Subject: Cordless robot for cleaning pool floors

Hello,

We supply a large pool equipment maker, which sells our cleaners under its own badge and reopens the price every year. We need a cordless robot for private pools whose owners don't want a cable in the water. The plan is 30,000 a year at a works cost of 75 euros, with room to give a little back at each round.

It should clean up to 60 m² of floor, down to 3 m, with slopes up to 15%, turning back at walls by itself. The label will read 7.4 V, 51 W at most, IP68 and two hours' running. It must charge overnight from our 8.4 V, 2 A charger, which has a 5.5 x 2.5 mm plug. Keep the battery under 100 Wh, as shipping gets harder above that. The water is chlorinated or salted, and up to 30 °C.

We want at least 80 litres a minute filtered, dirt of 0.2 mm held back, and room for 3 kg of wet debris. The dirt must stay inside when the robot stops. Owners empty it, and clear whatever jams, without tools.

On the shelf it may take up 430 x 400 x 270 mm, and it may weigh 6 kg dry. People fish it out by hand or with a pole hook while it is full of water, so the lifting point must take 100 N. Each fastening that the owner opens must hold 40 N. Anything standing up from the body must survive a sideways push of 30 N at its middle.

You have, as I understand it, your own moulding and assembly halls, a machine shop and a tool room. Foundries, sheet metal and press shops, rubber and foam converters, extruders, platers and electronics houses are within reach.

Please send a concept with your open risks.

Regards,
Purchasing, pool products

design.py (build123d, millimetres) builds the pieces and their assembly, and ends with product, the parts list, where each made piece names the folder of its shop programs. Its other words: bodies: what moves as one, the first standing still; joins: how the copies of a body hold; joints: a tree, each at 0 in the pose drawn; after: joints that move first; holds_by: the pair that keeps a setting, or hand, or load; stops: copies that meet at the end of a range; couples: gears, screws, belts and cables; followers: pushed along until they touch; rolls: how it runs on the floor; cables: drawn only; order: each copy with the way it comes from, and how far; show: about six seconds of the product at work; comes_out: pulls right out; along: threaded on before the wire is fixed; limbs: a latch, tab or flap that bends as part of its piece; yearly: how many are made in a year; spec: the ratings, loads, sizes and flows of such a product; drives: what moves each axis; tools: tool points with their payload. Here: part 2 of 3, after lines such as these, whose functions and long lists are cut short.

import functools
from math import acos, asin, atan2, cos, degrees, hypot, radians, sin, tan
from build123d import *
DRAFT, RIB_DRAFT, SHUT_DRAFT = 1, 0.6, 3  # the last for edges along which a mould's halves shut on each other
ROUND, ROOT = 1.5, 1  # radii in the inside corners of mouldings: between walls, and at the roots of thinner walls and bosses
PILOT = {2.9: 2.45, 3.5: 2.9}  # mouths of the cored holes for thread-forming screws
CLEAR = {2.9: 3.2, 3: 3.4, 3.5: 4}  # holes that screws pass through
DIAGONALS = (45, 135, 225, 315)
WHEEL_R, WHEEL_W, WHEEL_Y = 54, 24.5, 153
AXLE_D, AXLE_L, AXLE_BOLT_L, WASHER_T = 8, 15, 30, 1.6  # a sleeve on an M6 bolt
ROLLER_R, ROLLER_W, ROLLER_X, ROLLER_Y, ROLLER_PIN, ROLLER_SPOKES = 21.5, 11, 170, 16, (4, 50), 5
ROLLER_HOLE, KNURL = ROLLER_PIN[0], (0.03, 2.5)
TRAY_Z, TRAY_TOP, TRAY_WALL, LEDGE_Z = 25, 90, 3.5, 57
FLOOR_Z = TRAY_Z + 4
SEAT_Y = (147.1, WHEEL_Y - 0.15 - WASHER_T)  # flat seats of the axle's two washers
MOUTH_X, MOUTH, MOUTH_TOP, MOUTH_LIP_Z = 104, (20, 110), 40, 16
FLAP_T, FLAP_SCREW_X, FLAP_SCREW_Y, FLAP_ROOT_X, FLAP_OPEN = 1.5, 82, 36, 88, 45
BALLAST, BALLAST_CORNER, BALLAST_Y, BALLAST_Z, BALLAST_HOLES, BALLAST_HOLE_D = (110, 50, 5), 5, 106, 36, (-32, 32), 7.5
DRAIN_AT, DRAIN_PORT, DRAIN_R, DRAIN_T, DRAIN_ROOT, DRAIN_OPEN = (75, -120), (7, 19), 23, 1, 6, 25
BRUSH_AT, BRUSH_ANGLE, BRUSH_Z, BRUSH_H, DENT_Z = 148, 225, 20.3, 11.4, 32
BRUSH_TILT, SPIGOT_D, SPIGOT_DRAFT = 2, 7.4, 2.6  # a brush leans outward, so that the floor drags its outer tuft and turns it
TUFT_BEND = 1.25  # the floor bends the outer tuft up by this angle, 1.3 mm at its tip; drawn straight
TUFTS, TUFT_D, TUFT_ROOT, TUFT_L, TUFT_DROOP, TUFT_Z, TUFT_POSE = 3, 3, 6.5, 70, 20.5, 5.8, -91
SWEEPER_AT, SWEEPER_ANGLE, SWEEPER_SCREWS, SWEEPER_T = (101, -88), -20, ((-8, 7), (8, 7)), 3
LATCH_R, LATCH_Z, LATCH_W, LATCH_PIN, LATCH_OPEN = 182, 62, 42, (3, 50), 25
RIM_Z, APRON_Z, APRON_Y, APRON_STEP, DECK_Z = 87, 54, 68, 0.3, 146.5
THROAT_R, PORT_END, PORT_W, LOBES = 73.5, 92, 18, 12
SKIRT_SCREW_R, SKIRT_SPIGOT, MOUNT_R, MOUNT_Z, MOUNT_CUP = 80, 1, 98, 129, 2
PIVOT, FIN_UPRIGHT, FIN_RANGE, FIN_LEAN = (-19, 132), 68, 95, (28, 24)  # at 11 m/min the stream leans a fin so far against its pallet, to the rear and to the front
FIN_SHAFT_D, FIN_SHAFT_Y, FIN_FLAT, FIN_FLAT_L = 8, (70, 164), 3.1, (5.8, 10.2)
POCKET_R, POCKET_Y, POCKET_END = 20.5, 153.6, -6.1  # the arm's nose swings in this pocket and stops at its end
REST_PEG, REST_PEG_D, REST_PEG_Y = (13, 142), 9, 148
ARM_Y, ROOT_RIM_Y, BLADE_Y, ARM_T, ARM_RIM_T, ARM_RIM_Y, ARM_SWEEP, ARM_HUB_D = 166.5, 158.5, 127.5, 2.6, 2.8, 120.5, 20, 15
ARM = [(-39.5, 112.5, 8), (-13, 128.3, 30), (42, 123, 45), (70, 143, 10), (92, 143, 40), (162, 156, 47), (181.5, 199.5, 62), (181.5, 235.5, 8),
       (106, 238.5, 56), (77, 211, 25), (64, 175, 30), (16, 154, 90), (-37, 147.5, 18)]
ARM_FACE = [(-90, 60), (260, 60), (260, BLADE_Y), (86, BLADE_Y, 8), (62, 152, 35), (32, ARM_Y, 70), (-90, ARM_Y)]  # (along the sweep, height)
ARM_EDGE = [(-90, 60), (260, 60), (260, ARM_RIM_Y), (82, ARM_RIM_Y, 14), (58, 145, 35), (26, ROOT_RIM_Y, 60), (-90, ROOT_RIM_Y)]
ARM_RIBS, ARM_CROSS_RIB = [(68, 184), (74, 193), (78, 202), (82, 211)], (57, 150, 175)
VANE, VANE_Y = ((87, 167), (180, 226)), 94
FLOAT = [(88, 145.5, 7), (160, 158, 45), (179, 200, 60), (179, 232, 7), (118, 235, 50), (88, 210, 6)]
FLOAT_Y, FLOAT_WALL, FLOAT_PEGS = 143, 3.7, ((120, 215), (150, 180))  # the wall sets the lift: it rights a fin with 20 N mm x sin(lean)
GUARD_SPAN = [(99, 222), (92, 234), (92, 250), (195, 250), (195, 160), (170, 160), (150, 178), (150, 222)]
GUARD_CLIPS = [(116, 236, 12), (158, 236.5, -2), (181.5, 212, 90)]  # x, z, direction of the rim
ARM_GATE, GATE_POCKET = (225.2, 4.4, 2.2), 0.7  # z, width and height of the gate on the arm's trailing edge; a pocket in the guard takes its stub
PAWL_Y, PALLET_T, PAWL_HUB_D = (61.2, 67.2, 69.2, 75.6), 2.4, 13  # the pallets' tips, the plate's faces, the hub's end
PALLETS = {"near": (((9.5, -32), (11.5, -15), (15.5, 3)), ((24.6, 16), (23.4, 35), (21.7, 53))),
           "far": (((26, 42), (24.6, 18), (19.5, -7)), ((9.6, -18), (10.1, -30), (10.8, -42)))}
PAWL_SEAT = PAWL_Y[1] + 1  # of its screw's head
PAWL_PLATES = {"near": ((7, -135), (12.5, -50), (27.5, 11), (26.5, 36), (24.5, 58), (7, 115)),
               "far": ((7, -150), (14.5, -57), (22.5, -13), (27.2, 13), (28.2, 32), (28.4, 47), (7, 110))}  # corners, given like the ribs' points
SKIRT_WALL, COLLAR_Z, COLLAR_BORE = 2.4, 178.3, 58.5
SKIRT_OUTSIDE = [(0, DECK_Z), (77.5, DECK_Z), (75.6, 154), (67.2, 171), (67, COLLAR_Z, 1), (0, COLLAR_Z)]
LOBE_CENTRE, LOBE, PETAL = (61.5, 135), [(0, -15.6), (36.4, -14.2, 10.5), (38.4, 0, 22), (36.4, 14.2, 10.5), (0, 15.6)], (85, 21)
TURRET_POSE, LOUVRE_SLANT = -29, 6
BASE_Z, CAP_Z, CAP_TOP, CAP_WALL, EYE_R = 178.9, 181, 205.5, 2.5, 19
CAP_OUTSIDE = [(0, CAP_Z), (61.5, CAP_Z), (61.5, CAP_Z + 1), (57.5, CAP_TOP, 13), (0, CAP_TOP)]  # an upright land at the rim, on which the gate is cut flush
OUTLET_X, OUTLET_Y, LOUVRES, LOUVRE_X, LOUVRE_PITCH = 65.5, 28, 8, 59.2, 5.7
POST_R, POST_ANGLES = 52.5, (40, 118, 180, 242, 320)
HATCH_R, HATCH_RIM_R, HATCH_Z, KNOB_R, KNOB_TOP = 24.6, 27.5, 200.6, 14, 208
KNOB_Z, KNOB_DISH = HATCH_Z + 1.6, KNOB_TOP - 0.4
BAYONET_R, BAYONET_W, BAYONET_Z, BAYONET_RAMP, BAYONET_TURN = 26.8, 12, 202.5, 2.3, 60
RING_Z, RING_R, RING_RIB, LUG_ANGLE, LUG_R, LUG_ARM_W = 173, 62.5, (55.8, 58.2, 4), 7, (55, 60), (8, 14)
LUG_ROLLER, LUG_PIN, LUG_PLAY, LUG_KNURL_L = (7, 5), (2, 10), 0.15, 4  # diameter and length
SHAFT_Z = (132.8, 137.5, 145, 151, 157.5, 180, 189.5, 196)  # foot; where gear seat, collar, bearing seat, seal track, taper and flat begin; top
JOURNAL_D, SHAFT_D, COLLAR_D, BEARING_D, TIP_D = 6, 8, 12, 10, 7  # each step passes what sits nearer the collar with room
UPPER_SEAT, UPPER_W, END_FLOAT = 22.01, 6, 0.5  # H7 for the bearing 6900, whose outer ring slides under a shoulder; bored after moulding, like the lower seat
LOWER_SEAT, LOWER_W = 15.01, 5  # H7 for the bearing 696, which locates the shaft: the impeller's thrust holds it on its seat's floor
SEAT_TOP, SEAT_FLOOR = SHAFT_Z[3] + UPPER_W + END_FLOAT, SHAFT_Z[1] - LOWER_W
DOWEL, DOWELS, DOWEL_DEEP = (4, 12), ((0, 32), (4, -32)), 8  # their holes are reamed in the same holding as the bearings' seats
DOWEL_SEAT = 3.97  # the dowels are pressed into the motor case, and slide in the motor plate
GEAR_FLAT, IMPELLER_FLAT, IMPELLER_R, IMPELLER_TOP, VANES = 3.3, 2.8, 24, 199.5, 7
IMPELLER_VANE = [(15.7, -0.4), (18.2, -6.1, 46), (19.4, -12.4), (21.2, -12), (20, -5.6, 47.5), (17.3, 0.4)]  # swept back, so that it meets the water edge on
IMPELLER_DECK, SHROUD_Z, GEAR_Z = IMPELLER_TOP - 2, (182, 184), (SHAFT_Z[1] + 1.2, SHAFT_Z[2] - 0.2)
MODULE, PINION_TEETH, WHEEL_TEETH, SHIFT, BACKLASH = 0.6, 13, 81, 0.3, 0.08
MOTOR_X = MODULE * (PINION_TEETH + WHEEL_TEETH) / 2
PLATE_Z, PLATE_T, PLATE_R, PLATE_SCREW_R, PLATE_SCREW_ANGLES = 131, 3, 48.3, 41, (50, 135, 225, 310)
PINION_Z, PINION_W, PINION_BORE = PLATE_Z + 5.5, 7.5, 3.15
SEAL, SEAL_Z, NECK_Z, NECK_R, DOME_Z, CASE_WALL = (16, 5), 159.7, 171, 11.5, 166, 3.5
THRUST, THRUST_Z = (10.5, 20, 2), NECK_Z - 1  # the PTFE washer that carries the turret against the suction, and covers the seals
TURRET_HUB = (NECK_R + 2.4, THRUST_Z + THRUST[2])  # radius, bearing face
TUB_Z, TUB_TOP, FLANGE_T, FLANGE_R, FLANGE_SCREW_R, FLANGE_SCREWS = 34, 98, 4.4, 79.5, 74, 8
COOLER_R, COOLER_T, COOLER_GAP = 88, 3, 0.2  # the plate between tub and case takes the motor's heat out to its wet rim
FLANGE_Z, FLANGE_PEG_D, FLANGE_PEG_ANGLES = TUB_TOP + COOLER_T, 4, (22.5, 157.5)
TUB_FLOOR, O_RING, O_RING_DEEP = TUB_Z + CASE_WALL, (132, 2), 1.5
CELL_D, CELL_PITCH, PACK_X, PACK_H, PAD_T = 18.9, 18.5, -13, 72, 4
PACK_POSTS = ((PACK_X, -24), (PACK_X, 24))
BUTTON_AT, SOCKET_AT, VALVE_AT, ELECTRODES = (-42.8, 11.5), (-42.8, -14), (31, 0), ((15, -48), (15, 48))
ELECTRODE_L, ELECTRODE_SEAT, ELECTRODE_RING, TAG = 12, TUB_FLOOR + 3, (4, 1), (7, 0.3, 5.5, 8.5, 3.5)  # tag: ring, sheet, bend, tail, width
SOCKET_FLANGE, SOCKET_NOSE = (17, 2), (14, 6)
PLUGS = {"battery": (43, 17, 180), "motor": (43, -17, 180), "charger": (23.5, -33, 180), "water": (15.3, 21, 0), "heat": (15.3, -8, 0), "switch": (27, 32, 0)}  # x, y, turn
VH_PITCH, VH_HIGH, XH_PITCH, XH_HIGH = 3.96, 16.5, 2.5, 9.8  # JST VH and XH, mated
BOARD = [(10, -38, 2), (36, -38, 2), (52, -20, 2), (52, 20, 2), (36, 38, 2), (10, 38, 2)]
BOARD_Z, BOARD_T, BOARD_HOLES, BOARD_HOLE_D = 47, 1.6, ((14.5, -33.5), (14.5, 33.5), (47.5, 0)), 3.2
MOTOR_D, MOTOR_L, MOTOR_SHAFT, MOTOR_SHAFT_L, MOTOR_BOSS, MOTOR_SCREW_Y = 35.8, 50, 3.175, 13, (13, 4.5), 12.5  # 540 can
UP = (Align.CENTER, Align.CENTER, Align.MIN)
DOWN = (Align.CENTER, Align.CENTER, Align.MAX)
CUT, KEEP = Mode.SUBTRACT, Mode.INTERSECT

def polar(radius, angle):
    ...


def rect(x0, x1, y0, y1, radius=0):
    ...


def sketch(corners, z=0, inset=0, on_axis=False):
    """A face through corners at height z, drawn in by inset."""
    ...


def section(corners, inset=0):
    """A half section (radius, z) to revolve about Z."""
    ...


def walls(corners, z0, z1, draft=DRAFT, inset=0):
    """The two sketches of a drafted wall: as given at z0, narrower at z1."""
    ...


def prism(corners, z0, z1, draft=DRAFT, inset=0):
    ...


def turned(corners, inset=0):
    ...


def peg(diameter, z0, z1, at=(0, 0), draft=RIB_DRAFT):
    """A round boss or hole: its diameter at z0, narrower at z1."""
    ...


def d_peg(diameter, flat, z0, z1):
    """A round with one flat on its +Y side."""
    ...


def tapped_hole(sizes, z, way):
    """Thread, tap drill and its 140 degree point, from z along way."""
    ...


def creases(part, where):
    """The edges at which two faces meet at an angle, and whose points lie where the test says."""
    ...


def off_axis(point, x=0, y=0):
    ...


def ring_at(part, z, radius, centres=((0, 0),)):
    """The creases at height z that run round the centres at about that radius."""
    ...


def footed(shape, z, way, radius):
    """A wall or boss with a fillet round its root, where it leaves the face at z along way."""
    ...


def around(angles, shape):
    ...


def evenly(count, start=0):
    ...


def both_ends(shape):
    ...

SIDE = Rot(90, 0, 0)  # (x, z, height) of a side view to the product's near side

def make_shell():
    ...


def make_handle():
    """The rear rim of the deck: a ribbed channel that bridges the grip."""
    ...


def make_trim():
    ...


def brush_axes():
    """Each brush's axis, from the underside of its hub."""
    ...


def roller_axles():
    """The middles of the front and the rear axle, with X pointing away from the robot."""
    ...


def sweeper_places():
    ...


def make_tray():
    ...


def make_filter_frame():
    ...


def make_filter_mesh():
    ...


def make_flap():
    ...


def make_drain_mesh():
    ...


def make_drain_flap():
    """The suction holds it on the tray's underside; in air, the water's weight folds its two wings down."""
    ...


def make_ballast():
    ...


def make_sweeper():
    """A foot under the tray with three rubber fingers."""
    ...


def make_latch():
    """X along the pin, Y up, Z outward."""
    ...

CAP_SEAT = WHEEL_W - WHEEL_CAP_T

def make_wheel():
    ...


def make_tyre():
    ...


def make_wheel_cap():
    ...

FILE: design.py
def make_roller():
    half, bore = ROLLER_W / 2, ROLLER_PIN[0] / 2 + 0.13
    upper = [(bore, half - 0.4), (bore + 0.4, half), (4.4, half), (4.5, 1), (18, 1), (18.2, half), (ROLLER_R - 0.3, half, 3)]
    with BuildPart() as roller:
        revolve(section(upper + [(ROLLER_R, 0)] + [(c[0], -c[1], *c[2:]) for c in upper[::-1]]), Axis.Z)
        with PolarLocations(0, ROLLER_SPOKES, start_angle=18):
            for side in (1, -1):
                add(prism(rect(3.5, 19, -1.1, 1.1), 0, side * (half - 0.6)))
    return roller.part


TUFT_PLACE = Pos(TUFT_ROOT, 0, TUFT_Z + 1.5) * Rot(0, 90 + TUFT_DROOP, 0)
TUFT_HOLE, HUB_R, HUB_EDGE = TUFT_D - 0.1, 14, 1.5


def brush_hub_blank():
    bore = lambda z: SPIGOT_D / 2 + 0.15 + (z + 1) * tan(radians(SPIGOT_DRAFT))
    with BuildPart() as hub:
        revolve(section([(bore(0), 0), (HUB_R, 0, HUB_EDGE), (HUB_R - 0.2, BRUSH_H - 2), (11.8, BRUSH_H - 2), (11.6, 2), (6.3, 2), (6.1, BRUSH_H), (bore(BRUSH_H) + 0.3, BRUSH_H),
                         (bore(BRUSH_H - 0.5), BRUSH_H - 0.5)]), Axis.Z)
        with PolarLocations(0, TUFTS):
            add(prism(rect(5.5, 12.5, -2.5, 2.5), 1, BRUSH_H - 1.2))
    return hub.part


def make_brush_hub():
    with BuildPart() as hub:
        add(brush_hub_blank())
        with PolarLocations(0, TUFTS):
            add(TUFT_PLACE * peg(TUFT_HOLE, 0, 12, draft=0), mode=CUT)
    return hub.part


def make_tuft():
    with BuildPart() as tuft:
        revolve(section([(0, 0), (TUFT_D / 2, 0), (TUFT_D / 2, 10), (TUFT_D / 2 + 0.9, TUFT_L, 1), (0, TUFT_L)]), Axis.Z)
    return tuft.part


# ---------------------------------------------------------------- fins


def arm_slab(corners, inset=0):
    """All that lies inward of one of the arm's swept faces."""
    way = Vector(*polar(1, ARM_SWEEP))
    return Plane((0, PIVOT[1] - 1, 0), x_dir=way, z_dir=(way.Y, -way.X, 0)) * prism(corners, -150, 150, 0, inset)


def arm_outline(inset=0, z0=ARM_RIM_Y - 3, z1=ARM_Y + 1):
    return prism(ARM, z0, z1, DRAFT, inset + (z0 - ARM_RIM_Y) * tan(radians(DRAFT)))


@functools.cache
def make_near_arm():
    (x0, z0), (x1, z1) = VANE
    length, inner = hypot(x1 - x0, z1 - z0), BLADE_Y - ARM_T
    with BuildPart() as room:
        add(arm_outline(ARM_RIM_T) & arm_slab(ARM_FACE, ARM_T))
        fillet(creases(room, lambda p: p.Z > ARM_RIM_Y), ROUND)
        for x, z in ARM_RIBS:
            add(prism(rect(x - 8, 95, z - 0.7, z + 0.7), ARM_RIM_Y - 3, 150, -RIB_DRAFT), mode=CUT)
        x, *span = ARM_CROSS_RIB
        add(prism(rect(x - 0.6, x + 0.6, *span), ARM_RIM_Y + 10, ARM_Y, -RIB_DRAFT), mode=CUT)
    with BuildPart() as arm:
        add(arm_outline() & arm_slab(ARM_FACE))
        add(room.part, mode=CUT)
        add(arm_slab(ARM_EDGE), mode=CUT)
        # the vane that the stream pushes on
        blade = prism(rect(-5, length + 5, -1.2, 1.2), inner + 1, VANE_Y - 1, RIB_DRAFT)
        shape = SIDE * prism([(0, inner + 1), (4, VANE_Y, 4), (length - 1.5, VANE_Y, 4), (length, inner + 1)], -5, 5, 0)
        add(Pos(x0, z0) * Rot(0, 0, degrees(atan2(z1 - z0, x1 - x0))) * footed(blade & shape, inner, -1, ROOT) & arm_outline(0.5, VANE_Y - 1))
        # hub on the fin shaft, and the peg that rests on the shell
        hub = peg(ARM_HUB_D, ARM_Y - 1, POCKET_Y + 0.4, PIVOT)
        add([hub, footed(hub, ARM_Y - ARM_T, -1, ROOT) & arm_outline(0.5)])
        add(Pos(*PIVOT) * d_peg(FIN_SHAFT_D + 0.02, FIN_FLAT, POCKET_Y, FIN_SHAFT_Y[1]), mode=CUT)
        add(peg(CLEAR[3], POCKET_Y, ARM_Y + 1, PIVOT, 0), mode=CUT)
        add(peg(REST_PEG_D, REST_PEG_Y + 2, ARM_Y - 1, REST_PEG, -RIB_DRAFT) + peg(REST_PEG_D, REST_PEG_Y + 2, REST_PEG_Y, REST_PEG))
        fillet(creases(arm, lambda p: p.Z > ARM_Y - ARM_T - 0.5 and off_axis(p, *REST_PEG) < REST_PEG_D / 2 + 0.3), ROOT)
        add(peg(5.4, ARM_Y + 1, REST_PEG_Y + 2, REST_PEG), mode=CUT)
        loft(walls(rect(2, 4, 136, 149), ARM_Y - 1, 156), ruled=True)
        add([peg(5.15, BLADE_Y + 1, BLADE_Y - 1.2, at) for at in FLOAT_PEGS], mode=CUT)
    return arm.part


@functools.cache
def make_near_float():
    seam = BLADE_Y + FLOAT_WALL
    with BuildPart() as room:
        loft(walls(FLOAT, seam, FLOAT_Y - FLOAT_WALL, 2, FLOAT_WALL), ruled=True)
        fillet(room.edges().group_by(Axis.Z)[-1], 1)
    with BuildPart() as cup:
        loft(walls(FLOAT, seam, FLOAT_Y, 2), ruled=True)
        fillet(cup.edges().group_by(Axis.Z)[-1], 3.5)
        add(room.part, mode=CUT)
    return cup.part


@functools.cache
def make_near_float_lid():
    seam = BLADE_Y + FLOAT_WALL
    with BuildPart() as lid:
        loft(walls(FLOAT, seam, BLADE_Y, 2), ruled=True)
        add(prism(FLOAT, seam, seam + 2, 3, FLOAT_WALL + 0.1) - prism(FLOAT, seam, seam + 2, -3, FLOAT_WALL + 1.5))  # locates the weld
        add([peg(5, BLADE_Y, BLADE_Y - 1, at) for at in FLOAT_PEGS])  # locate it on the arm
    return lid.part


GUARD_Z, CLIP_W, SLIT_W = (ARM_RIM_Y - 1.6, BLADE_Y + 1.7), 18.4, 1.8


def at_clips(shape):
    return [Pos(x, z) * Rot(0, 0, angle) * shape for x, z, angle in GUARD_CLIPS]


def clip_windows():
    """The lip is open above each clip, so that the mould reaches its barb."""
    z0, z1 = ARM_RIM_Y - 0.05, GUARD_Z[1] + 1
    return [window & prism(ARM, z0, z1, -DRAFT, -0.1) for window in at_clips(prism(rect(-CLIP_W / 2, CLIP_W / 2, -6, 6), z0, z1, -SHUT_DRAFT))]


def clip_slits():
    return [slit for side in (1, -1) for slit in at_clips(prism(rect(side * (CLIP_W / 2 + 0.2), side * (CLIP_W / 2 + 0.2 + SLIT_W), -6, 6), GUARD_Z[0], BLADE_Y - 3, SHUT_DRAFT))]


def guard_room():
    """The arm's rim, and the pocket over its gate."""
    (z, wide, high), x = ARM_GATE, ARM[7][0]
    pocket = prism(rect(x - 2, x + GATE_POCKET + 0.15, z - wide / 2 - 0.7, z + wide / 2 + 0.7), GUARD_Z[0], ARM_RIM_Y + high + 0.8)
    return arm_outline(-0.08, GUARD_Z[0], BLADE_Y + 0.05) + pocket


@functools.cache
def make_near_guard():
    """A channel on the blade's rim; three clips between slits hold it while the glue sets."""
    low, top = GUARD_Z
    with BuildPart() as guard:
        loft(walls(ARM, low, top, 2, -2.4), ruled=True)
        add(guard_room(), mode=CUT)
        add(arm_outline(2.1, BLADE_Y, top + 1), mode=CUT)
        barb = prism(ARM, low, ARM_RIM_Y - 0.05, 0, -1) - prism(ARM, low, ARM_RIM_Y - 0.05, 20, -0.1)
        add([clip & barb for clip in at_clips(prism(rect(-CLIP_W / 2, CLIP_W / 2, -6, 6), low - 1, ARM_RIM_Y, 0))])
        add([*clip_windows(), *clip_slits()], mode=CUT)
        loft(walls(GUARD_SPAN, low, top, SHUT_DRAFT), ruled=True, mode=KEEP)
    return guard.part


def mirrored(near):
    with BuildPart() as far:
        add(near)
        mirror(about=Plane.XY, mode=Mode.REPLACE)
    return far.part


def make_far_arm():
    return mirrored(make_near_arm())


def make_far_float():
    return mirrored(make_near_float())


def make_far_float_lid():
    return mirrored(make_near_float_lid())


def make_far_guard():
    return mirrored(make_near_guard())


FIN_SHAFT_L = FIN_SHAFT_Y[1] - FIN_SHAFT_Y[0]
SHAFT_TAP = (3, 2.5, 8, 10.5)  # in the ends of fin and pump shafts: thread, tap drill, thread depth, drilled depth


def make_fin_shaft():
    with BuildPart() as shaft:
        Cylinder(FIN_SHAFT_D / 2, FIN_SHAFT_L, align=UP)
        chamfer(shaft.edges().filter_by(GeomType.CIRCLE), 0.3)
        for end, way, flat in zip((0, FIN_SHAFT_L), (1, -1), FIN_FLAT_L):
            add(prism(rect(-5, 5, FIN_FLAT, 5), end, end + way * flat, 0), mode=CUT)
            add(tapped_hole(SHAFT_TAP, end, way), mode=CUT)
    return shaft.part


def pallet(points, thick):
    """The outline of a bent rib with round ends."""
    with BuildSketch() as rib:
        SlotArc(Edge.make_three_point_arc(*[polar(r, lean - FIN_UPRIGHT) for r, lean in points]), thick)
    return rib.sketch.face()


def pawl(side):
    """An escapement for the turret's lug; with the fin at rest, both pallets lie below the lug's way."""
    tip, face, back, hub = PAWL_Y
    with BuildPart() as stop:
        with BuildSketch(Plane.XY.offset(face)):
            add(sketch([(*polar(r, lean - FIN_UPRIGHT), 3) for r, lean in PAWL_PLATES[side]]))
        extrude(amount=back - face)
        for points in PALLETS[side]:
            loft([Pos(Z=face) * pallet(points, PALLET_T + 0.07), Pos(Z=tip) * pallet(points, PALLET_T - 0.07)], ruled=True)
        add(peg(PAWL_HUB_D, face, hub))
        add(d_peg(FIN_SHAFT_D + 0.02, FIN_FLAT, FIN_SHAFT_Y[0], hub), mode=CUT)
        add(peg(CLEAR[3], face, hub, draft=0) + peg(6.2, face, PAWL_SEAT, draft=0), mode=CUT)
    return stop.part


def make_near_pawl():
    return pawl("near")


def make_far_pawl():
    return mirrored(pawl("far"))


# ---------------------------------------------------------------- skirt and turret


def lobe(inset=0):
    """A blister of the skirt: a full, rounded section that arches from the collar down to the deck."""
    arch = Pos(LOBE_CENTRE[0], 0, LOBE_CENTRE[1]) * SIDE * Rot(0, 0, -90) * turned(LOBE, inset)
    return arch & prism(rect(60.6, 110, -20, 20), DECK_Z - bool(inset), 180, 0)


@functools.cache
def make_skirt():
    foot = DECK_Z + 2.2
    on_rim = lambda p: abs(min(off_axis(p) - PETAL[0], *[off_axis(p, *polar(PETAL[0], angle)) - PETAL[1] for angle in evenly(LOBES)])) < 0.01
    with BuildPart() as skirt:
        revolve(section(SKIRT_OUTSIDE), Axis.Z)
        with BuildSketch(Plane.XY.offset(DECK_Z)):
            Circle(PETAL[0])
            with PolarLocations(PETAL[0], LOBES):
                Circle(PETAL[1])
        extrude(amount=foot - DECK_Z)
        add(around(evenly(LOBES), lobe()))
        fillet(creases(skirt, lambda p: foot - 0.01 < p.Z < COLLAR_Z - 2 and not on_rim(p)), SKIRT_WALL / 2)
        add(around(DIAGONALS, peg(7, DECK_Z, DECK_Z + 13.5, (SKIRT_SCREW_R, 0)) + peg(7, DECK_Z, DECK_Z - SKIRT_SPIGOT, (SKIRT_SCREW_R, 0), 3)))
        add(around([a for a in evenly(LOBES, 15) if a not in DIAGONALS], prism(rect(65, 74.5, -1.2, 1.2, 0), foot, 166, 2)))
        revolve(section([(0, DECK_Z), (75, DECK_Z), (73.2, 153.4), (64.8, 170.4), (64.6, COLLAR_Z - 2.5, SKIRT_WALL / 2), (COLLAR_BORE, COLLAR_Z - 2.5), (COLLAR_BORE, COLLAR_Z - 0.4), (COLLAR_BORE + 0.4, COLLAR_Z), (0, COLLAR_Z)]), Axis.Z, mode=CUT)
        add(around(evenly(LOBES), lobe(SKIRT_WALL)), mode=CUT)
        add(around(DIAGONALS, peg(PILOT[2.9], DECK_Z - SKIRT_SPIGOT, DECK_Z + 11.5, (SKIRT_SCREW_R, 0))), mode=CUT)
    return skirt.part


OUTLET = rect(20, OUTLET_X, -OUTLET_Y, OUTLET_Y, 3)


def cap_body():
    lean = (CAP_TOP - CAP_Z) * (tan(radians(SHUT_DRAFT)) - tan(radians(DRAFT)))  # the mouth leans back
    foot, top = walls(OUTLET, CAP_Z, CAP_TOP)
    with BuildPart() as outlet:
        loft([foot, Pos(-lean, 0) * top], ruled=True)
        fillet(outlet.edges().group_by(Axis.Z)[-1], 2)
    return turned(CAP_OUTSIDE) + outlet.part


def under_ramp():
    """All that lies under the slope on which the hatch's lug at +X wedges tight, the way that the water swirls."""
    return Pos(0, 0, BAYONET_Z) * Rot(-BAYONET_RAMP, 0, 0) * prism(rect(0, 40, -20, 20), -10, 0, 0)

@functools.cache
def make_turret_cap():
    ceiling = CAP_TOP - CAP_WALL
    with BuildPart() as room:
        revolve(section([(0, CAP_Z), (59, CAP_Z), (55.4, ceiling, 10.5), (0, ceiling)]), Axis.Z)
        loft(walls(rect(20, OUTLET_X + 5, CAP_WALL - OUTLET_Y, OUTLET_Y - CAP_WALL), CAP_Z, ceiling), ruled=True)
        # the swirl presses on the louvres, so that the turret always tries to turn
        with Locations(*[Location((LOUVRE_X, (k - (LOUVRES - 1) / 2) * LOUVRE_PITCH), LOUVRE_SLANT) for k in range(LOUVRES)]):
            add(prism(rect(-4.3, 4.3, -0.6, 0.6), CAP_Z, CAP_TOP, -RIB_DRAFT), mode=CUT)
        add(around(POST_ANGLES, peg(6, CAP_Z, CAP_TOP, (POST_R, 0), -RIB_DRAFT)), mode=CUT)
        add(both_ends(prism(rect(20, BAYONET_R + 0.5, -10.5, 10.5), ceiling - 2, CAP_TOP, 0) - under_ramp()), mode=CUT)
    with BuildPart() as cap:
        add(cap_body())
        add(room.part, mode=CUT)
        add(peg(2 * HATCH_R, ceiling - 2, CAP_TOP + 1, draft=0), mode=CUT)
        notch = prism(rect(20, 30, -BAYONET_W / 2 - 0.5, BAYONET_W / 2 + 0.5), ceiling - 1, CAP_TOP + 1, 0) & peg(2 * BAYONET_R + 0.6, ceiling - 1, CAP_TOP + 1, draft=0)
        add(around((-BAYONET_TURN, 180 - BAYONET_TURN), notch), mode=CUT)  # the hatch's lugs go in here
        add(around(POST_ANGLES, peg(3, CAP_Z, CAP_Z + 0.8, (POST_R, 0), 20) + peg(PILOT[2.9], CAP_Z, CAP_Z + 14, (POST_R, 0))), mode=CUT)
    return cap.part


def make_turret_base():
    with BuildPart() as base:
        with BuildSketch(Plane.XY.offset(BASE_Z)):
            Circle(CAP_OUTSIDE[1][0] + 0.5)
            add(sketch(OUTLET))
            Circle(EYE_R + 1, mode=CUT)
            with Locations(*[polar(POST_R, angle) for angle in POST_ANGLES]):
                Circle(CLEAR[2.9] / 2, mode=CUT)
        extrude(amount=CAP_Z - BASE_Z)
        # bell mouth of the impeller's eye; three spokes carry the hub, which turns on the motor case's neck
        revolve(section([(EYE_R, CAP_Z), (EYE_R + 0.1, BASE_Z - 2.2, 1.2), (EYE_R + 2.6, BASE_Z - 2.2), (EYE_R + 2.7, CAP_Z)]), Axis.Z)
        r, face = TURRET_HUB
        foot, bore = DOME_Z + 1, THRUST[0] / 2
        revolve(section([(bore, face), (NECK_R + 0.2, face), (NECK_R + 0.3, foot + 0.5), (NECK_R + 0.7, foot), (r - 0.1, foot), (r, face + 0.5), (r - 2, face + 2.2), (bore, face + 2.2)]), Axis.Z)
        spoke = [(r - 0.7, foot + 1), (r + 0.4, foot + 1), (r + 3, NECK_Z), (EYE_R + 2.2, BASE_Z - 2.4), (EYE_R + 2.2, CAP_Z - 1), (EYE_R - 2, CAP_Z - 1), (r - 0.1, face + 0.5), (r - 0.7, face + 0.5)]
        with PolarLocations(0, 3):
            add(SIDE * prism(spoke, -2, 2, 0) & prism(rect(5, 30, -1.5, 1.5), CAP_Z, DOME_Z, RIB_DRAFT))
    return base.part


LUG_PLACE = Rot(0, 0, LUG_ANGLE) * Pos(0, 0, PIVOT[1]) * SIDE  # Z runs outward along the roller's pin
LUG_HEAD_R = LUG_R[1] + LUG_ROLLER[1] + 2 * LUG_PLAY


def stop_ring_blank():
    top, foot = COLLAR_Z - 3, PIVOT[1] - LUG_ARM_W[0] / 2
    inner, outer, deep = RING_RIB
    with BuildPart() as ring:
        revolve(section([(48.5, RING_Z), (inner, RING_Z), (inner + 0.1, RING_Z - deep), (outer - 0.1, RING_Z - deep), (outer, RING_Z), (RING_R, RING_Z), (RING_R, top),
                         (COLLAR_BORE - 0.8, top), (COLLAR_BORE - 0.9, BASE_Z), (55.4, BASE_Z), (55.3, top), (48.55, top)]), Axis.Z)
        add(around(POST_ANGLES, peg(7.4, RING_Z, BASE_Z, (POST_R, 0))))
        # the lug: a long, tapered arm, which takes the turret's blow as a spring
        loft([Rot(0, 0, LUG_ANGLE) * sketch(rect(-width / 2, width / 2, -LUG_R[1], -LUG_R[0], 0.8), z, inset) for width, z, inset in zip(LUG_ARM_W, (foot, RING_Z + 1), (0, -0.45))], ruled=True)
        add(around(POST_ANGLES, peg(CLEAR[2.9], RING_Z, BASE_Z, (POST_R, 0), -DRAFT)), mode=CUT)
    return ring.part


def make_stop_ring():
    with BuildPart() as ring:
        add(stop_ring_blank())
        add(LUG_PLACE * peg(LUG_PIN[0], LUG_R[0] - 1, LUG_R[1] + 1, draft=0), mode=CUT)
    return ring.part


def make_lug_roller():
    diameter, length = LUG_ROLLER
    with BuildPart() as roller:
        revolve(section([(LUG_PIN[0] / 2 + 0.1, 0), (diameter / 2 - 0.05, 0, 0.4), (diameter / 2, length / 2), (diameter / 2 - 0.05, length, 0.4), (LUG_PIN[0] / 2 + 0.1, length)]), Axis.Z)
    return roller.part


def make_hatch():
    """The blue ring over the impeller; a turn of its knob frees its two lugs from the cap."""
    wall = HATCH_R - 0.2
    with BuildPart() as hatch:
        revolve(section([(7, HATCH_Z), (wall - 0.4, HATCH_Z), (wall, HATCH_Z + 0.6), (wall, CAP_TOP), (HATCH_RIM_R, CAP_TOP),
                         (HATCH_RIM_R - 0.1, CAP_TOP + 1.3, 0.8), (wall - 1.5, CAP_TOP + 1.3, 0.8), (wall - 1.7, KNOB_Z), (KNOB_R - 1.7, KNOB_Z), (KNOB_R - 1.75, HATCH_Z + 4),
                         (KNOB_R - 3.2, HATCH_Z + 4), (KNOB_R - 3.3, KNOB_Z), (7, KNOB_Z)]), Axis.Z)
        lug = turned(rect(wall - 1, BAYONET_R, HATCH_Z, CAP_TOP)) & prism(rect(0, 40, -BAYONET_W / 2, BAYONET_W / 2), HATCH_Z - 1, CAP_TOP, 0)
        add(both_ends(lug & under_ramp()))
    return hatch.part


def make_knob():
    with BuildPart() as knob:
        revolve(section([(KNOB_R - 1.65, KNOB_Z), (KNOB_R, KNOB_Z), (KNOB_R - 0.15, KNOB_TOP, 1), (8, KNOB_TOP), (7.5, KNOB_DISH), (0, KNOB_DISH),
                         (0, KNOB_TOP - 1.8), (KNOB_R - 1.72, KNOB_TOP - 1.8, ROOT)]), Axis.Z)
        add(peg(1.5, KNOB_Z, KNOB_TOP, draft=0), mode=CUT)  # lets the air out
    return knob.part


@functools.cache
def make_impeller():
    foot, deck = SHROUD_Z[1] - 0.5, IMPELLER_DECK
    with BuildPart() as impeller:
        add(peg(2 * IMPELLER_R, deck, IMPELLER_TOP, draft=0))
        add(peg(12, deck, foot))
        with PolarLocations(0, VANES):
            add(prism(IMPELLER_VANE, deck, foot, RIB_DRAFT) & peg(2 * IMPELLER_R - 0.2, deck, foot))
        add(d_peg(TIP_D + 0.04, IMPELLER_FLAT + 0.02, SHAFT_Z[6] + 0.3, SHAFT_Z[7]), mode=CUT)
        add(peg(TIP_D + 0.55, foot, SHAFT_Z[6] + 0.3, draft=2), mode=CUT)
        add(peg(CLEAR[3], deck - 3, IMPELLER_TOP, draft=0), mode=CUT)
    return impeller.part


def make_shroud():
    """The ring that closes the impeller's lower side; the vanes are welded into its grooves."""
    low, top = SHROUD_Z
    with BuildPart() as shroud:
        revolve(section([(EYE_R - 1, low), (IMPELLER_R + 0.3, low), (IMPELLER_R + 0.3, top), (EYE_R - 1, top)]), Axis.Z)
        add(make_impeller(), mode=CUT)
    return shroud.part


# ---------------------------------------------------------------- power unit

CASE_OUTSIDE = [(0, FLANGE_Z), (59.5, FLANGE_Z), (57.6, 112), (52.8, 120, 6), (52.2, DOME_Z - 2, 8), (NECK_R + 0.1, DOME_Z), (NECK_R, NECK_Z), (0, NECK_Z)]
CASE_INSIDE = [(0, FLANGE_Z), (56, FLANGE_Z), (54.2, 110.8), (49.3, 119, 9.5), (48.7, DOME_Z - 5.4, 4.5), (0, DOME_Z - 3)]
CASE_FLANGE_TOP = FLANGE_Z + FLANGE_T


def o_ring_groove(face, way):
    r, floor = (O_RING[0] + O_RING[1]) / 2, face + way * O_RING_DEEP
    return turned([(r - 1.4, face), (r + 1.4, face), (r + 1.35, floor), (r - 1.35, floor)])


def dowel_holes(z0, z1, diameter=DOWEL[0]):
    return [peg(diameter, z0, z1, at, 0) for at in DOWELS]


@functools.cache
def motor_case_blank():
    plate_top, mouth, seal = PLATE_Z + PLATE_T, SHAFT_Z[3] - 0.6, SEAL[0] / 2
    cups, bosses = [polar(MOUNT_R, angle) for angle in DIAGONALS], [polar(FLANGE_SCREW_R, angle) for angle in evenly(FLANGE_SCREWS)]
    with BuildPart() as case:
        revolve(section(CASE_OUTSIDE), Axis.Z)
        add(peg(2 * FLANGE_R, FLANGE_Z, CASE_FLANGE_TOP))
        add(around(DIAGONALS, prism(rect(70, MOUNT_R + 9.5, -10, 10, 9), FLANGE_Z, CASE_FLANGE_TOP)))
        add(around(DIAGONALS, peg(15.5, FLANGE_Z, MOUNT_Z + MOUNT_CUP, (MOUNT_R, 0)) - peg(8.1, MOUNT_Z, MOUNT_Z + MOUNT_CUP, (MOUNT_R, 0), -8)))  # cups for the shell's bosses
        add(around(evenly(FLANGE_SCREWS), peg(8, FLANGE_Z, FLANGE_Z + 14, (FLANGE_SCREW_R, 0))))
        add(around(FLANGE_PEG_ANGLES, peg(FLANGE_PEG_D, FLANGE_Z, TUB_TOP - 3, (FLANGE_SCREW_R, 0))))
        fillet(ring_at(case, CASE_FLANGE_TOP, 58.7), 2)
        fillet([*ring_at(case, CASE_FLANGE_TOP, 7.7, cups), *ring_at(case, CASE_FLANGE_TOP, 4, bosses), *ring_at(case, DOME_Z, NECK_R)], ROOT)
        revolve(section(CASE_INSIDE), Axis.Z, mode=CUT)
        add(o_ring_groove(FLANGE_Z, 1), mode=CUT)
        add(peg(UPPER_SEAT + 6.4, DOME_Z - 2, mouth))
        add(around(PLATE_SCREW_ANGLES, peg(6, plate_top, DOME_Z - 3, (PLATE_SCREW_R, 0), -RIB_DRAFT)))
        add([peg(7.6, plate_top, DOME_Z - 3, at, -RIB_DRAFT) for at in DOWELS])
        fillet(creases(case, lambda p: DOME_Z - 5.3 < p.Z < DOME_Z - 3.2 and off_axis(p) < PLATE_SCREW_R + 3.4), ROOT)
        # seats of the 6900 bearing, of the two 8 x 16 x 5 seals and of the thrust washer, with their lead-ins
        revolve(section([(0, mouth), (11.5, mouth), (10.75, mouth + 0.9), (10.65, SEAT_TOP), (9, SEAT_TOP), (8.9, SEAT_TOP + 0.5), (6.3, SEAT_TOP + 0.5), (6.2, SEAL_Z), (seal - 0.04, SEAL_Z), (seal - 0.04, SEAL_Z + 8),
                         (seal, THRUST_Z - 0.4), (seal + 0.2, THRUST_Z), (THRUST[1] / 2 + 0.1, THRUST_Z), (THRUST[1] / 2 + 0.2, NECK_Z), (0, NECK_Z)]), Axis.Z, mode=CUT)
        add(around(PLATE_SCREW_ANGLES, peg(PILOT[2.9], plate_top, plate_top + 12, (PLATE_SCREW_R, 0))), mode=CUT)
        add(around(evenly(FLANGE_SCREWS), peg(PILOT[3.5], FLANGE_Z, FLANGE_Z + 12.3, (FLANGE_SCREW_R, 0))), mode=CUT)
        add(around(DIAGONALS, peg(10.2, FLANGE_Z, MOUNT_Z - 3, (MOUNT_R, 0)) + peg(CLEAR[3.5], MOUNT_Z - 4, MOUNT_Z, (MOUNT_R, 0), 0)), mode=CUT)
        fillet(ring_at(case, MOUNT_Z - 3, 4.8, cups), ROOT)
    return case.part


def make_motor_case():
    with BuildPart() as case:
        add(motor_case_blank())
        add(peg(UPPER_SEAT, SHAFT_Z[3] - 1, SEAT_TOP, draft=0), mode=CUT)
        add(dowel_holes(PLATE_Z + PLATE_T, PLATE_Z + PLATE_T + DOWEL_DEEP, DOWEL_SEAT), mode=CUT)
        add(dowel_holes(PLATE_Z + PLATE_T, PLATE_Z + PLATE_T + DOWEL_DEEP + 1, DOWEL[0] - 0.2), mode=CUT)
    return case.part


COOLER_WINDOW = rect(-36, 6.6, -47.5, 47.5, 10)  # for the battery
COOLER_HOLES = [(MOTOR_D + 2 * COOLER_GAP, MOTOR_X, 0), *[(CLEAR[3.5], *polar(FLANGE_SCREW_R, angle)) for angle in evenly(FLANGE_SCREWS)],
                *[(FLANGE_PEG_D + 0.2, *polar(FLANGE_SCREW_R, angle)) for angle in FLANGE_PEG_ANGLES]]


def make_cooling_plate():
    with BuildPart() as plate:
        with BuildSketch():
            Circle(COOLER_R)
            add(sketch(COOLER_WINDOW), mode=CUT)
            for diameter, x, y in COOLER_HOLES:
                with Locations((x, y)):
                    Circle(diameter / 2, mode=CUT)
        extrude(amount=COOLER_T)
    return plate.part


def pack_outline():
    return rect(PACK_X - (CELL_PITCH + CELL_D) / 2, PACK_X + (CELL_PITCH + CELL_D) / 2, -2 * CELL_PITCH - CELL_D / 2, 2 * CELL_PITCH + CELL_D / 2, CELL_D / 2)


@functools.cache
def make_battery_tub():
    under = TUB_TOP - FLANGE_T
    with BuildPart() as tub:
        revolve(section([(0, TUB_Z), (61.3, TUB_Z, 5), (62.1, under), (FLANGE_R - 0.1, under), (FLANGE_R, TUB_TOP), (58.5, TUB_TOP), (57.4, TUB_FLOOR, 1.5), (0, TUB_FLOOR)]), Axis.Z)
        add(o_ring_groove(TUB_TOP, -1), mode=CUT)
        fence = prism(pack_outline(), TUB_FLOOR, TUB_FLOOR + 12, RIB_DRAFT, -2.4) - prism(pack_outline(), TUB_FLOOR, TUB_FLOOR + 12, -DRAFT, -0.15)
        add(fence - prism(rect(-60, -25, -29, 29), TUB_FLOOR, TUB_FLOOR + 12, -DRAFT))
        revolve(section([(66, under + 1), (66.1, TRAY_TOP), (68.1, TRAY_TOP), (68.2, under + 1)]), Axis.Z)  # holds the filter's hub down against the suction
        add([peg(6.2, BOARD_Z, TUB_FLOOR - 1, at, -DRAFT) for at in BOARD_HOLES])
        add([peg(9, ELECTRODE_SEAT, TUB_FLOOR - 1, at, -DRAFT) for at in ELECTRODES])
        add([peg(diameter, TUB_Z, TUB_FLOOR, at) for diameter, at in ((16.2, BUTTON_AT), (12.2, SOCKET_AT), (12.2, VALVE_AT))], mode=CUT)
        add([peg(PILOT[2.9], BOARD_Z, TUB_FLOOR, at) for at in BOARD_HOLES], mode=CUT)
        add([peg(4.2, TUB_Z, ELECTRODE_SEAT, at, 0) + peg(6.6, TUB_Z, TUB_Z + 0.75 * ELECTRODE_RING[1], at, 0) for at in ELECTRODES], mode=CUT)  # with the O-ring's seat
        add(around(evenly(FLANGE_SCREWS), peg(CLEAR[3.5], under, TUB_TOP, (FLANGE_SCREW_R, 0), 0)), mode=CUT)
        add(around(FLANGE_PEG_ANGLES, peg(FLANGE_PEG_D + 0.1, under, TUB_TOP, (FLANGE_SCREW_R, 0), 0)), mode=CUT)
    return tub.part


def motor_plate_blank():
    top, foot = PLATE_Z + PLATE_T, TUB_FLOOR + PACK_H + 0.7 * PAD_T
    with BuildPart() as plate:
        add(peg(2 * PLATE_R, PLATE_Z, top, draft=0))
        add(peg(20.6, top, SHAFT_Z[1] + 0.5))
        add([peg(15, PLATE_Z, foot, at) for at in PACK_POSTS])  # posts that hold the battery down
        add([peg(10.4, top, foot + 2.4, at) for at in PACK_POSTS], mode=CUT)
        fillet([*ring_at(plate, top, 10.3), *ring_at(plate, PLATE_Z, 7.5, PACK_POSTS), *ring_at(plate, foot + 2.4, 5, PACK_POSTS)], ROUND)
        # seat of the 696 bearing
        revolve(section([(0, PLATE_Z), (6, PLATE_Z), (6, SEAT_FLOOR), (7.15, SEAT_FLOOR), (7.25, SHAFT_Z[1] - 0.3), (7.95, SHAFT_Z[1] + 0.5), (0, SHAFT_Z[1] + 0.5)]), Axis.Z, mode=CUT)
        with Locations((MOTOR_X, 0, top)):
            Hole((MOTOR_BOSS[0] + 0.1) / 2, PLATE_T)
        with Locations(*[(MOTOR_X, side * MOTOR_SCREW_Y, top) for side in (1, -1)], *[(*polar(PLATE_SCREW_R, angle), top) for angle in PLATE_SCREW_ANGLES]):
            Hole(CLEAR[3] / 2, PLATE_T)
    return plate.part


def make_motor_plate():
    with BuildPart() as plate:
        add(motor_plate_blank())
        add(peg(LOWER_SEAT, SEAT_FLOOR, SHAFT_Z[1] + 1, draft=0), mode=CUT)
        add(dowel_holes(PLATE_Z, PLATE_Z + PLATE_T), mode=CUT)
    return plate.part


def make_pump_shaft():
    foot, gear, collar, seat, track, taper, flat, top = SHAFT_Z
    r, journal, bearing, tip = SHAFT_D / 2, JOURNAL_D / 2, BEARING_D / 2, TIP_D / 2
    with BuildPart() as shaft:
        revolve(section([(0, foot), (journal - 0.3, foot), (journal, foot + 0.3), (journal, gear), (r, gear), (r, collar), (COLLAR_D / 2, collar), (COLLAR_D / 2, seat), (bearing, seat),
                         (bearing, track - 0.3), (bearing - 0.3, track), (r, track), (r, taper), (tip, taper + 1.5), (tip, top - 0.3), (tip - 0.3, top), (0, top)]), Axis.Z)
        add([prism(rect(-5, 5, GEAR_FLAT, 6), gear, GEAR_Z[1], 0), prism(rect(-5, 5, IMPELLER_FLAT, 6), flat, top, 0)], mode=CUT)
        add(tapped_hole(SHAFT_TAP, top, -1), mode=CUT)
    return shaft.part


def gear_sketch(teeth, shift, z):
    """Involute teeth, 20 degrees; the first tooth lies on +X."""
    pitch, pressure = MODULE * teeth / 2, radians(20)
    base, root, tip = pitch * cos(pressure), pitch + MODULE * (shift - 1.25), pitch + MODULE * (shift + 1)
    involute = lambda angle: tan(angle) - angle
    thick = MODULE * (radians(90) + 2 * shift * tan(pressure)) - BACKLASH
    half = lambda r: degrees(thick / (2 * pitch) + involute(pressure) - involute(acos(min(base / r, 1))))
    start = max(base, root)
    radii = [start + (tip - start) * k / 3 for k in range(4)]
    at = lambda r, angle: Vector(*polar(r, angle), z)
    edges = []
    for angle in evenly(teeth):
        for side in (-1, 1):
            edges.append(Edge.make_spline([at(r, angle + side * half(r)) for r in radii]))
            if start > root:
                edges.append(Edge.make_line(at(root, angle + side * half(start)), at(start, angle + side * half(start))))
        edges.append(Edge.make_three_point_arc(at(tip, angle - half(tip)), at(tip, angle), at(tip, angle + half(tip))))
        edges.append(Edge.make_line(at(root, angle + half(start)), at(root, angle + 360 / teeth - half(start))))
    return Face(Wire(edges))


def make_gear_wheel():
    low, top = GEAR_Z
    with BuildPart() as gear:
        extrude(gear_sketch(WHEEL_TEETH, -SHIFT, low), top - low - 0.6, dir=(0, 0, 1))
        add(peg(14, low, top, draft=0))
        revolve(section([(6.5, low + 2.4), (21.3, low + 2.4), (21.4, top), (6.4, top)]), Axis.Z, mode=CUT)
        add(d_peg(SHAFT_D - 0.09, GEAR_FLAT - 0.04, low, top), mode=CUT)
    return gear.part


def make_pinion():
    with BuildPart() as pinion:
        extrude(gear_sketch(PINION_TEETH, SHIFT, 0), PINION_W, dir=(0, 0, 1))
        Hole(PINION_BORE / 2)
    return pinion.part


PAD = rect(-15, 15, -36, 36, 4)


def make_battery_pad():
    with BuildPart() as pad:
        extrude(sketch(PAD), PAD_T)
    return pad.part


def make_board():
    with BuildPart() as board:
        extrude(sketch(BOARD), BOARD_T)
        with Locations(*BOARD_HOLES):
            Hole(BOARD_HOLE_D / 2)
        with Locations(*[Location(PLUGS[name][:2], PLUGS[name][2]) for name in ("battery", "motor")]), GridLocations(VH_PITCH, 0, 2, 1):
            Hole(0.85)
    return board.part


# ---------------------------------------------------------------- bought parts


def make_battery():
    """Ten 18650 cells between two end caps, with their protection board in the top one."""
    with BuildPart() as pack:
        with Locations((PACK_X, 0)):
            with GridLocations(CELL_PITCH, CELL_PITCH, 2, 5):
                Cylinder(CELL_D / 2 - 0.1, PACK_H, align=UP)
            Box(CELL_PITCH, 4 * CELL_PITCH, PACK_H, align=UP)
        for z in (0, PACK_H - 6):
            extrude(sketch(pack_outline(), z), 6)
    return pack.part


def make_motor():
    with BuildPart() as motor:
        Cylinder(MOTOR_D / 2, MOTOR_L - 7, align=DOWN)
        fillet(motor.faces().sort_by(Axis.Z)[-1].edges(), 0.9)
        Cylinder(MOTOR_D / 2 - 0.5, MOTOR_L, align=DOWN)
        Cylinder(MOTOR_BOSS[0] / 2, MOTOR_BOSS[1], align=UP)
        Cylinder(MOTOR_SHAFT / 2 + 0.02, 2 * MOTOR_BOSS[1] + 2, mode=CUT)
        with Locations((0, 0, -MOTOR_L)):
            Cylinder(MOTOR_BOSS[0] / 2, 3, align=DOWN)
            with Locations((0, -12), (0, 12)):
                Box(3.6, 0.4, 6, align=DOWN)  # terminals
        with Locations((0, -MOTOR_SCREW_Y), (0, MOTOR_SCREW_Y)):
            Cylinder(1.5, 8, mode=CUT)
        with Locations((MOTOR_D / 2, 0, -12), (-MOTOR_D / 2, 0, -12)):
            Box(4, 12.5, 12, mode=CUT)  # cooling windows
    return motor.part


def make_motor_shaft():
    with BuildPart() as shaft:
        add(peg(MOTOR_SHAFT, -MOTOR_BOSS[1] - 0.9, MOTOR_SHAFT_L, draft=0))
        chamfer(shaft.edges().group_by(Axis.Z)[-1], 0.2)
    return shaft.part


def make_ring(bore, outside, width):
    """A washer, or one ring of a bearing."""
    with BuildPart() as ring:
        Cylinder(outside / 2, width, align=UP)
        Hole(bore / 2)
    return ring.part


def make_seal():
    """Its spring side faces up, toward the water; its dust lip is not drawn."""
    r, high = SEAL[0] / 2, SEAL[1]
    lip = [(r - 0.3, 0), (r, 0.5), (r, high - 0.5), (r - 0.3, high), (r - 1.1, high), (r - 1.3, 1.4), (5.5, 1.4), (5.3, 2.1), (5.9, 3), (5.9, 3.8), (5.4, 4.7), (4.9, 4.7),
           (SHAFT_D / 2, 3.6), (4.7, 1.4), (4.8, 0)]
    with BuildPart() as seal:
        revolve(section(lip), Axis.Z)
    return seal.part


def make_o_ring(bore, cord):
    with BuildPart() as ring:
        Torus((bore + cord) / 2, cord / 2)
    return ring.part


def make_tag():
    ring, sheet, bend, tail, wide = TAG
    with BuildPart() as tag:
        Cylinder(ring / 2, sheet, align=UP)
        extrude(sketch(rect(0, bend, -wide / 2, wide / 2)), sheet)
        add(Plane.YZ * prism([(-wide / 2, 0), (wide / 2, 0), (wide / 2, tail, 1.7), (-wide / 2, tail, 1.7)], bend - sheet / 2, bend + sheet / 2, 0))
        add(Plane.YZ * peg(1.6, bend - 1, bend + 1, (0, tail - wide / 2), 0), mode=CUT)
        Hole(4.3 / 2)
    return tag.part


def make_screw(diameter, length, tapping=True):
    """A pan head screw with a cross recess."""
    head, high = {2.9: (5.5, 2.4), 3.5: (6.6, 2.9), 3: (5.6, 2.4), 4: (8, 3.1)}[diameter]
    r = diameter / 2
    point = [(0.2 * r, -length), (r, 0.8 * diameter - length)] if tapping else [(0.77 * r, -length), (r, 0.12 * diameter - length)]
    with BuildPart() as screw:
        revolve(section([(0, -length), *point, (r, 0), (head / 2, 0), (head / 2, high, 0.5 * high), (0, high)]), Axis.Z)
        with Locations((0, 0, high)):
            Box(0.55 * head, 0.13 * head, high, mode=CUT)
            Box(0.13 * head, 0.55 * head, high, mode=CUT)
    return screw.part


def make_pin(diameter, length, knurled=False):
    with BuildPart() as pin:
        Cylinder(diameter / 2, length, align=UP)
        chamfer(pin.edges().filter_by(GeomType.CIRCLE), diameter / 10)
        if knurled:
            add(peg(diameter + KNURL[0], length - 0.5, length - 0.5 - KNURL[1], draft=0))
    return pin.part


def make_lug_pin():
    """Its head bears on z = 0."""
    diameter, length = LUG_PIN
    with BuildPart() as pin:
        add(Pos(0, 0, -length) * make_pin(diameter, length + 0.5))
        add(peg(diameter + KNURL[0], 0.5 - length, 0.5 - length + LUG_KNURL_L, draft=0))
        revolve(section([(0, 0), (1.75, 0), (1.75, 1, 0.8), (0, 1)]), Axis.Z)
    return pin.part


def make_axle_bolt():
    """ISO 7380, M6."""
    with BuildPart() as screw:
        revolve(section([(0, -AXLE_BOLT_L), (2.4, -AXLE_BOLT_L), (3, 0.6 - AXLE_BOLT_L), (3, 0), (5.25, 0), (5.25, 3.3, 2.8), (0, 3.3)]), Axis.Z)
        with BuildSketch(Plane.XY.offset(3.3)):
            RegularPolygon(2, 6, major_radius=False)
        extrude(amount=-2.1, mode=CUT)
    return screw.part


def make_nut(bore, flats, height, crown=0):
    with BuildPart() as nut:
        with BuildSketch():
            RegularPolygon(flats / 2, 6, major_radius=False)
        extrude(amount=height)
        if crown:
            Cylinder(flats / 2 - 0.3, height + crown, align=UP)
        Hole(bore / 2)
    return nut.part


def make_button_body():
    with BuildPart() as body:
        revolve(section([(0, -26), (7, -26), (7, -15), (8, -15), (8, 0), (9, 0), (9, 1.2), (8.2, 2), (7.2, 2), (7.2, 1.75), (6.1, 1.75), (6.1, -3.1), (0, -3.1)]), Axis.Z)
        with Locations((-4, 0, -26), (4, 0, -26), (0, -4, -26), (0, 4, -26)):
            Box(0.5, 2.8, 7, align=DOWN)
    return body.part


def make_button():
    with BuildPart() as button:
        revolve(section([(0, -0.5), (6, -0.5), (6, 2.3, 0.25), (0, 2.3)]), Axis.Z)
    return button.part


def make_socket():
    (flange, high), (nose, long) = SOCKET_FLANGE, SOCKET_NOSE
    top = high + long
    with BuildPart() as body:
        revolve(section([(0, -14), (6, -14), (6, 0), (flange / 2, 0), (flange / 2, high), (nose / 2, high), (nose / 2, top, 0.5), (3.15, top), (3.15, top - 10), (1.22, top - 10),
                         (1.22, top - 1, 0.7), (0, top - 1)]), Axis.Z)
        with Locations((0, -4, -14), (0, 0, -14), (0, 4, -14)):
            Box(2.2, 0.4, 4.5, align=DOWN)
    return body.part


def make_charge_cap():
    """The socket's screw cap; the gasket in its floor is not drawn."""
    (flange, high), (nose, long) = SOCKET_FLANGE, SOCKET_NOSE
    with BuildPart() as cap:
        revolve(section([(nose / 2, high + 0.5), (flange / 2, high + 0.5), (flange / 2, high + long + 2, 0.8), (0, high + long + 2), (0, high + long), (nose / 2, high + long)]), Axis.Z)
        with PolarLocations(flange / 2, 12):
            Cylinder(0.5, high + long + 2, align=UP, mode=CUT)
    return cap.part


def make_relief_valve():
    """Its sprung disc and its gasket are not drawn."""
    with BuildPart() as valve:
        with BuildSketch():
            RegularPolygon(8.5, 6, major_radius=False)
        extrude(amount=6)
        Cylinder(6, 9, align=DOWN)
    return valve.part


def make_vh_header():
    with BuildPart() as header:
        extrude(sketch(rect(-3.9, 3.9, -4.8, 2)), 3.2)
        add(Plane.YZ * prism([(2, 0), (2.9, 0), (2.9, 6.8), (3.7, 6.8), (2.6, 9.4), (2, 9.4)], -2.7, 2.7, 0))  # locking wall
        with GridLocations(VH_PITCH, 0, 2, 1):
            add(prism(rect(-0.57, 0.57, -0.57, 0.57), -3.7, 10.9, 0))
    return header.part


def make_vh_plug():
    with BuildPart() as plug:
        extrude(sketch(rect(-3.9, 3.9, -4.6, 1.95), 3.2), VH_HIGH - 3.2)
        add(Plane.YZ * prism([(1.9, 11), (3.8, 11), (3.8, 6.7), (3, 6.7), (3.8, 5), (4.7, 5), (4.7, 15), (3.8, 15), (3.8, 12), (1.9, 12)], -2.3, 2.3, 0))  # catch
        with GridLocations(VH_PITCH, 0, 2, 1):
            Box(1.14, 1.14, 11, align=UP, mode=CUT)
    return plug.part


def xh_body(ways, play):
    """The plug with its two key ribs."""
    half = (ways - 1) * XH_PITCH / 2
    ribs = [prism(rect(x - 0.4 - play, x + 0.4 + play, 0, 2.4), 2.2, 7, 0) for x in (-half, half)]
    return prism(rect(-half - 1.6, half + 1.6, -2.6, 1.5), 2.2, XH_HIGH, 0, -play).fuse(*ribs)


def make_xh_header(ways):
    half = (ways - 1) * XH_PITCH / 2 + 2.45
    with BuildPart() as header:
        extrude(sketch(rect(-half, half, -3.4, 2.35)), 7)
        add(xh_body(ways, 0.02), mode=CUT)
    return header.part


def make_xh_plug(ways):
    with BuildPart() as plug:
        add(xh_body(ways, 0))
    return plug.part


# ---------------------------------------------------------------- places

FLIP = Rot(180, 0, 0)
TURRET = Rot(0, 0, TURRET_POSE)
WHEEL_PLACES = [Rot(0, 0, turn) * Pos(0, 0, WHEEL_R) * SIDE for turn in (0, 180)]
LATCH_PLACES = [Rot(0, 0, angle) * Pos(LATCH_R, 0, LATCH_Z) * Location(Plane.YZ) for angle in DIAGONALS]
BRUSH_PLACES = [axis * Rot(0, 0, TUFT_POSE) for axis in brush_axes()]
TUFT_PLACES = [place * Rot(0, 0, angle) * TUFT_PLACE * Pos(0, 0, 4) * Rot(0, 0 if angle else -TUFT_BEND, 0) * Pos(0, 0, -4) for place in BRUSH_PLACES for angle in evenly(TUFTS)]
BRUSH_SCREWS = [Pos(axis.position) * Pos(0, 0, -1.2) for axis in brush_axes()]
DRAIN_PLACES = [Rot(0, 0, turn) * Pos(*DRAIN_AT, TRAY_Z - DRAIN_T) for turn in (0, 180)]
BALLAST_SCREWS = [Pos(x, side * BALLAST_Y, BALLAST_Z + BALLAST[2]) for side in (1, -1) for x in BALLAST_HOLES]
TAG_PLACES = [Pos(x, y, ELECTRODE_SEAT) * Rot(0, 0, -20 if y > 0 else 20) for x, y in ELECTRODES]
FIN_PLACES = [SIDE * Pos(*PIVOT), SIDE * Pos(*PIVOT) * Rot(0, 180, 0)]
BUTTON_PLACE, SOCKET_PLACE = Pos(*BUTTON_AT, TUB_Z) * FLIP, Pos(*SOCKET_AT, TUB_Z) * FLIP
ROLLER_PINS = [axle * Rot(0, 0, turn) * SIDE for axle, turn in zip(roller_axles(), (180, 0))]  # Z points to the near side
ROLLER_PLACES = [pin * Pos(0, 0, side * ROLLER_Y) for pin in ROLLER_PINS for side in (1, -1)]
MOTOR_PLACE = Pos(MOTOR_X, 0, PLATE_Z)
PLUG_PLACES = {name: Pos(x, y, BOARD_Z + BOARD_T) * Rot(0, 0, turn) for name, (x, y, turn) in PLUGS.items()}
FLAP_SCREWS = [Rot(0, 0, turn) * Pos(FLAP_SCREW_X, side * FLAP_SCREW_Y, MOUTH_TOP + FLAP_T) for turn in (0, 180) for side in (1, -1)]

if __name__ == "__main__":
    wheel, tyre, wheel_cap, roller, latch = make_wheel(), make_tyre(), make_wheel_cap(), make_roller(), make_latch()
    brush_hub, tuft, sweeper, flap, ballast, fin_shaft = make_brush_hub(), make_tuft(), make_sweeper(), make_flap(), make_ballast(), make_fin_shaft()
    axle_bolt, axle_sleeve = make_axle_bolt(), make_ring(6.2, AXLE_D, AXLE_L)
    axle_washer, axle_nut, wide_washer = make_ring(6.4, 12, WASHER_T), make_nut(6, 10, 5.2, 1.8), make_ring(3.7, 11, 0.8)
    roller_pin, latch_pin, dowel = make_pin(*ROLLER_PIN, True), make_pin(*LATCH_PIN, True), make_pin(*DOWEL)
    electrode, electrode_ring, tag, electrode_nut = make_screw(4, ELECTRODE_L, False), make_o_ring(*ELECTRODE_RING), make_tag(), make_nut(4, 7, 3.2)
    drain_mesh, drain_flap, seal, o_ring = make_drain_mesh(), make_drain_flap(), make_seal(), make_o_ring(*O_RING)
    short_screw, screw, long_screw, case_screw = make_screw(2.9, 9.5), make_screw(2.9, 13), make_screw(2.9, 16), make_screw(3.5, 16)
    fin_screw, motor_screw, stout_screw, flange_screw = make_screw(3, 8, False), make_screw(3, 6, False), make_screw(3.5, 13), make_screw(3.5, 19)
    assembly = Compound(children=[
        make_tray(),  # Tray-1
        make_filter_frame(),  # Filter frame-1
        make_filter_mesh(),  # Filter mesh-1
        *[Rot(0, 0, turn) * Pos(0, 0, MOUTH_TOP) * flap for turn in (0, 180)],  # Inlet flap
        *[place * wide_washer for place in FLAP_SCREWS],  # Wide washer
        *[place * wide_washer for place in BRUSH_SCREWS],  # Wide washer

        *[place * wide_washer for place in BALLAST_SCREWS],  # Wide washer
        *[place * FLIP * wide_washer for place in DRAIN_PLACES],  # Wide washer
        *[place * drain_flap for place in DRAIN_PLACES],  # Drain flap
        *[place * Pos(0, 0, DRAIN_T + FLOOR_Z - TRAY_Z) * drain_mesh for place in DRAIN_PLACES],  # Drain mesh
        *[place * Pos(0, 0, -0.8) * FLIP * screw for place in DRAIN_PLACES],  # Drain screw
        *[place * Pos(0, 0, 0.8) * screw for place in FLAP_SCREWS],  # Flap screw
        *[place * FLIP * screw for place in BRUSH_SCREWS],  # Brush screw
        *[place * Pos(*at, -SWEEPER_T) * FLIP * screw for place in sweeper_places() for at in SWEEPER_SCREWS],  # Sweeper screw
        *[Pos(0, side * BALLAST_Y, BALLAST_Z) * ballast for side in (1, -1)],  # Ballast plate
        *[place * Pos(0, 0, 0.8) * stout_screw for place in BALLAST_SCREWS],  # Ballast screw
        *[place * sweeper for place in sweeper_places()],  # Sweeper
        *[place * brush_hub for place in BRUSH_PLACES],  # Brush hub
        *[place * tuft for place in TUFT_PLACES],  # Brush tuft
        *[place * Pos(0, 0, WHEEL_Y) * wheel for place in WHEEL_PLACES],  # Wheel
        *[place * Pos(0, 0, WHEEL_Y) * tyre for place in WHEEL_PLACES],  # Tyre
        *[place * Pos(0, 0, WHEEL_Y + CAP_SEAT) * wheel_cap for place in WHEEL_PLACES],  # Wheel cap
        *[place * Pos(0, 0, SEAT_Y[1] + WASHER_T) * axle_sleeve for place in WHEEL_PLACES],  # Axle sleeve
        *[place * Pos(0, 0, SEAT_Y[1] + WASHER_T + AXLE_L) * axle_bolt for place in WHEEL_PLACES],  # Axle bolt
        *[place * Pos(0, 0, y) * axle_washer for y in (SEAT_Y[1], SEAT_Y[0] - WASHER_T) for place in WHEEL_PLACES],  # Axle washer
        *[place * Pos(0, 0, SEAT_Y[0] - WASHER_T) * FLIP * axle_nut for place in WHEEL_PLACES],  # Axle nut
        *[place * roller for place in ROLLER_PLACES],  # Roller
        *[place * Pos(0, 0, -ROLLER_PIN[1] / 2) * roller_pin for place in ROLLER_PINS],  # Roller pin
        *[place * latch for place in LATCH_PLACES],  # Latch
        *[place * Pos(-LATCH_PIN[1] / 2, 0, 0) * Rot(0, 90, 0) * latch_pin for place in LATCH_PLACES],  # Latch pin
        make_shell(),  # Shell-1
        make_trim(),  # Trim arc-1
        make_handle(),  # Handle-1
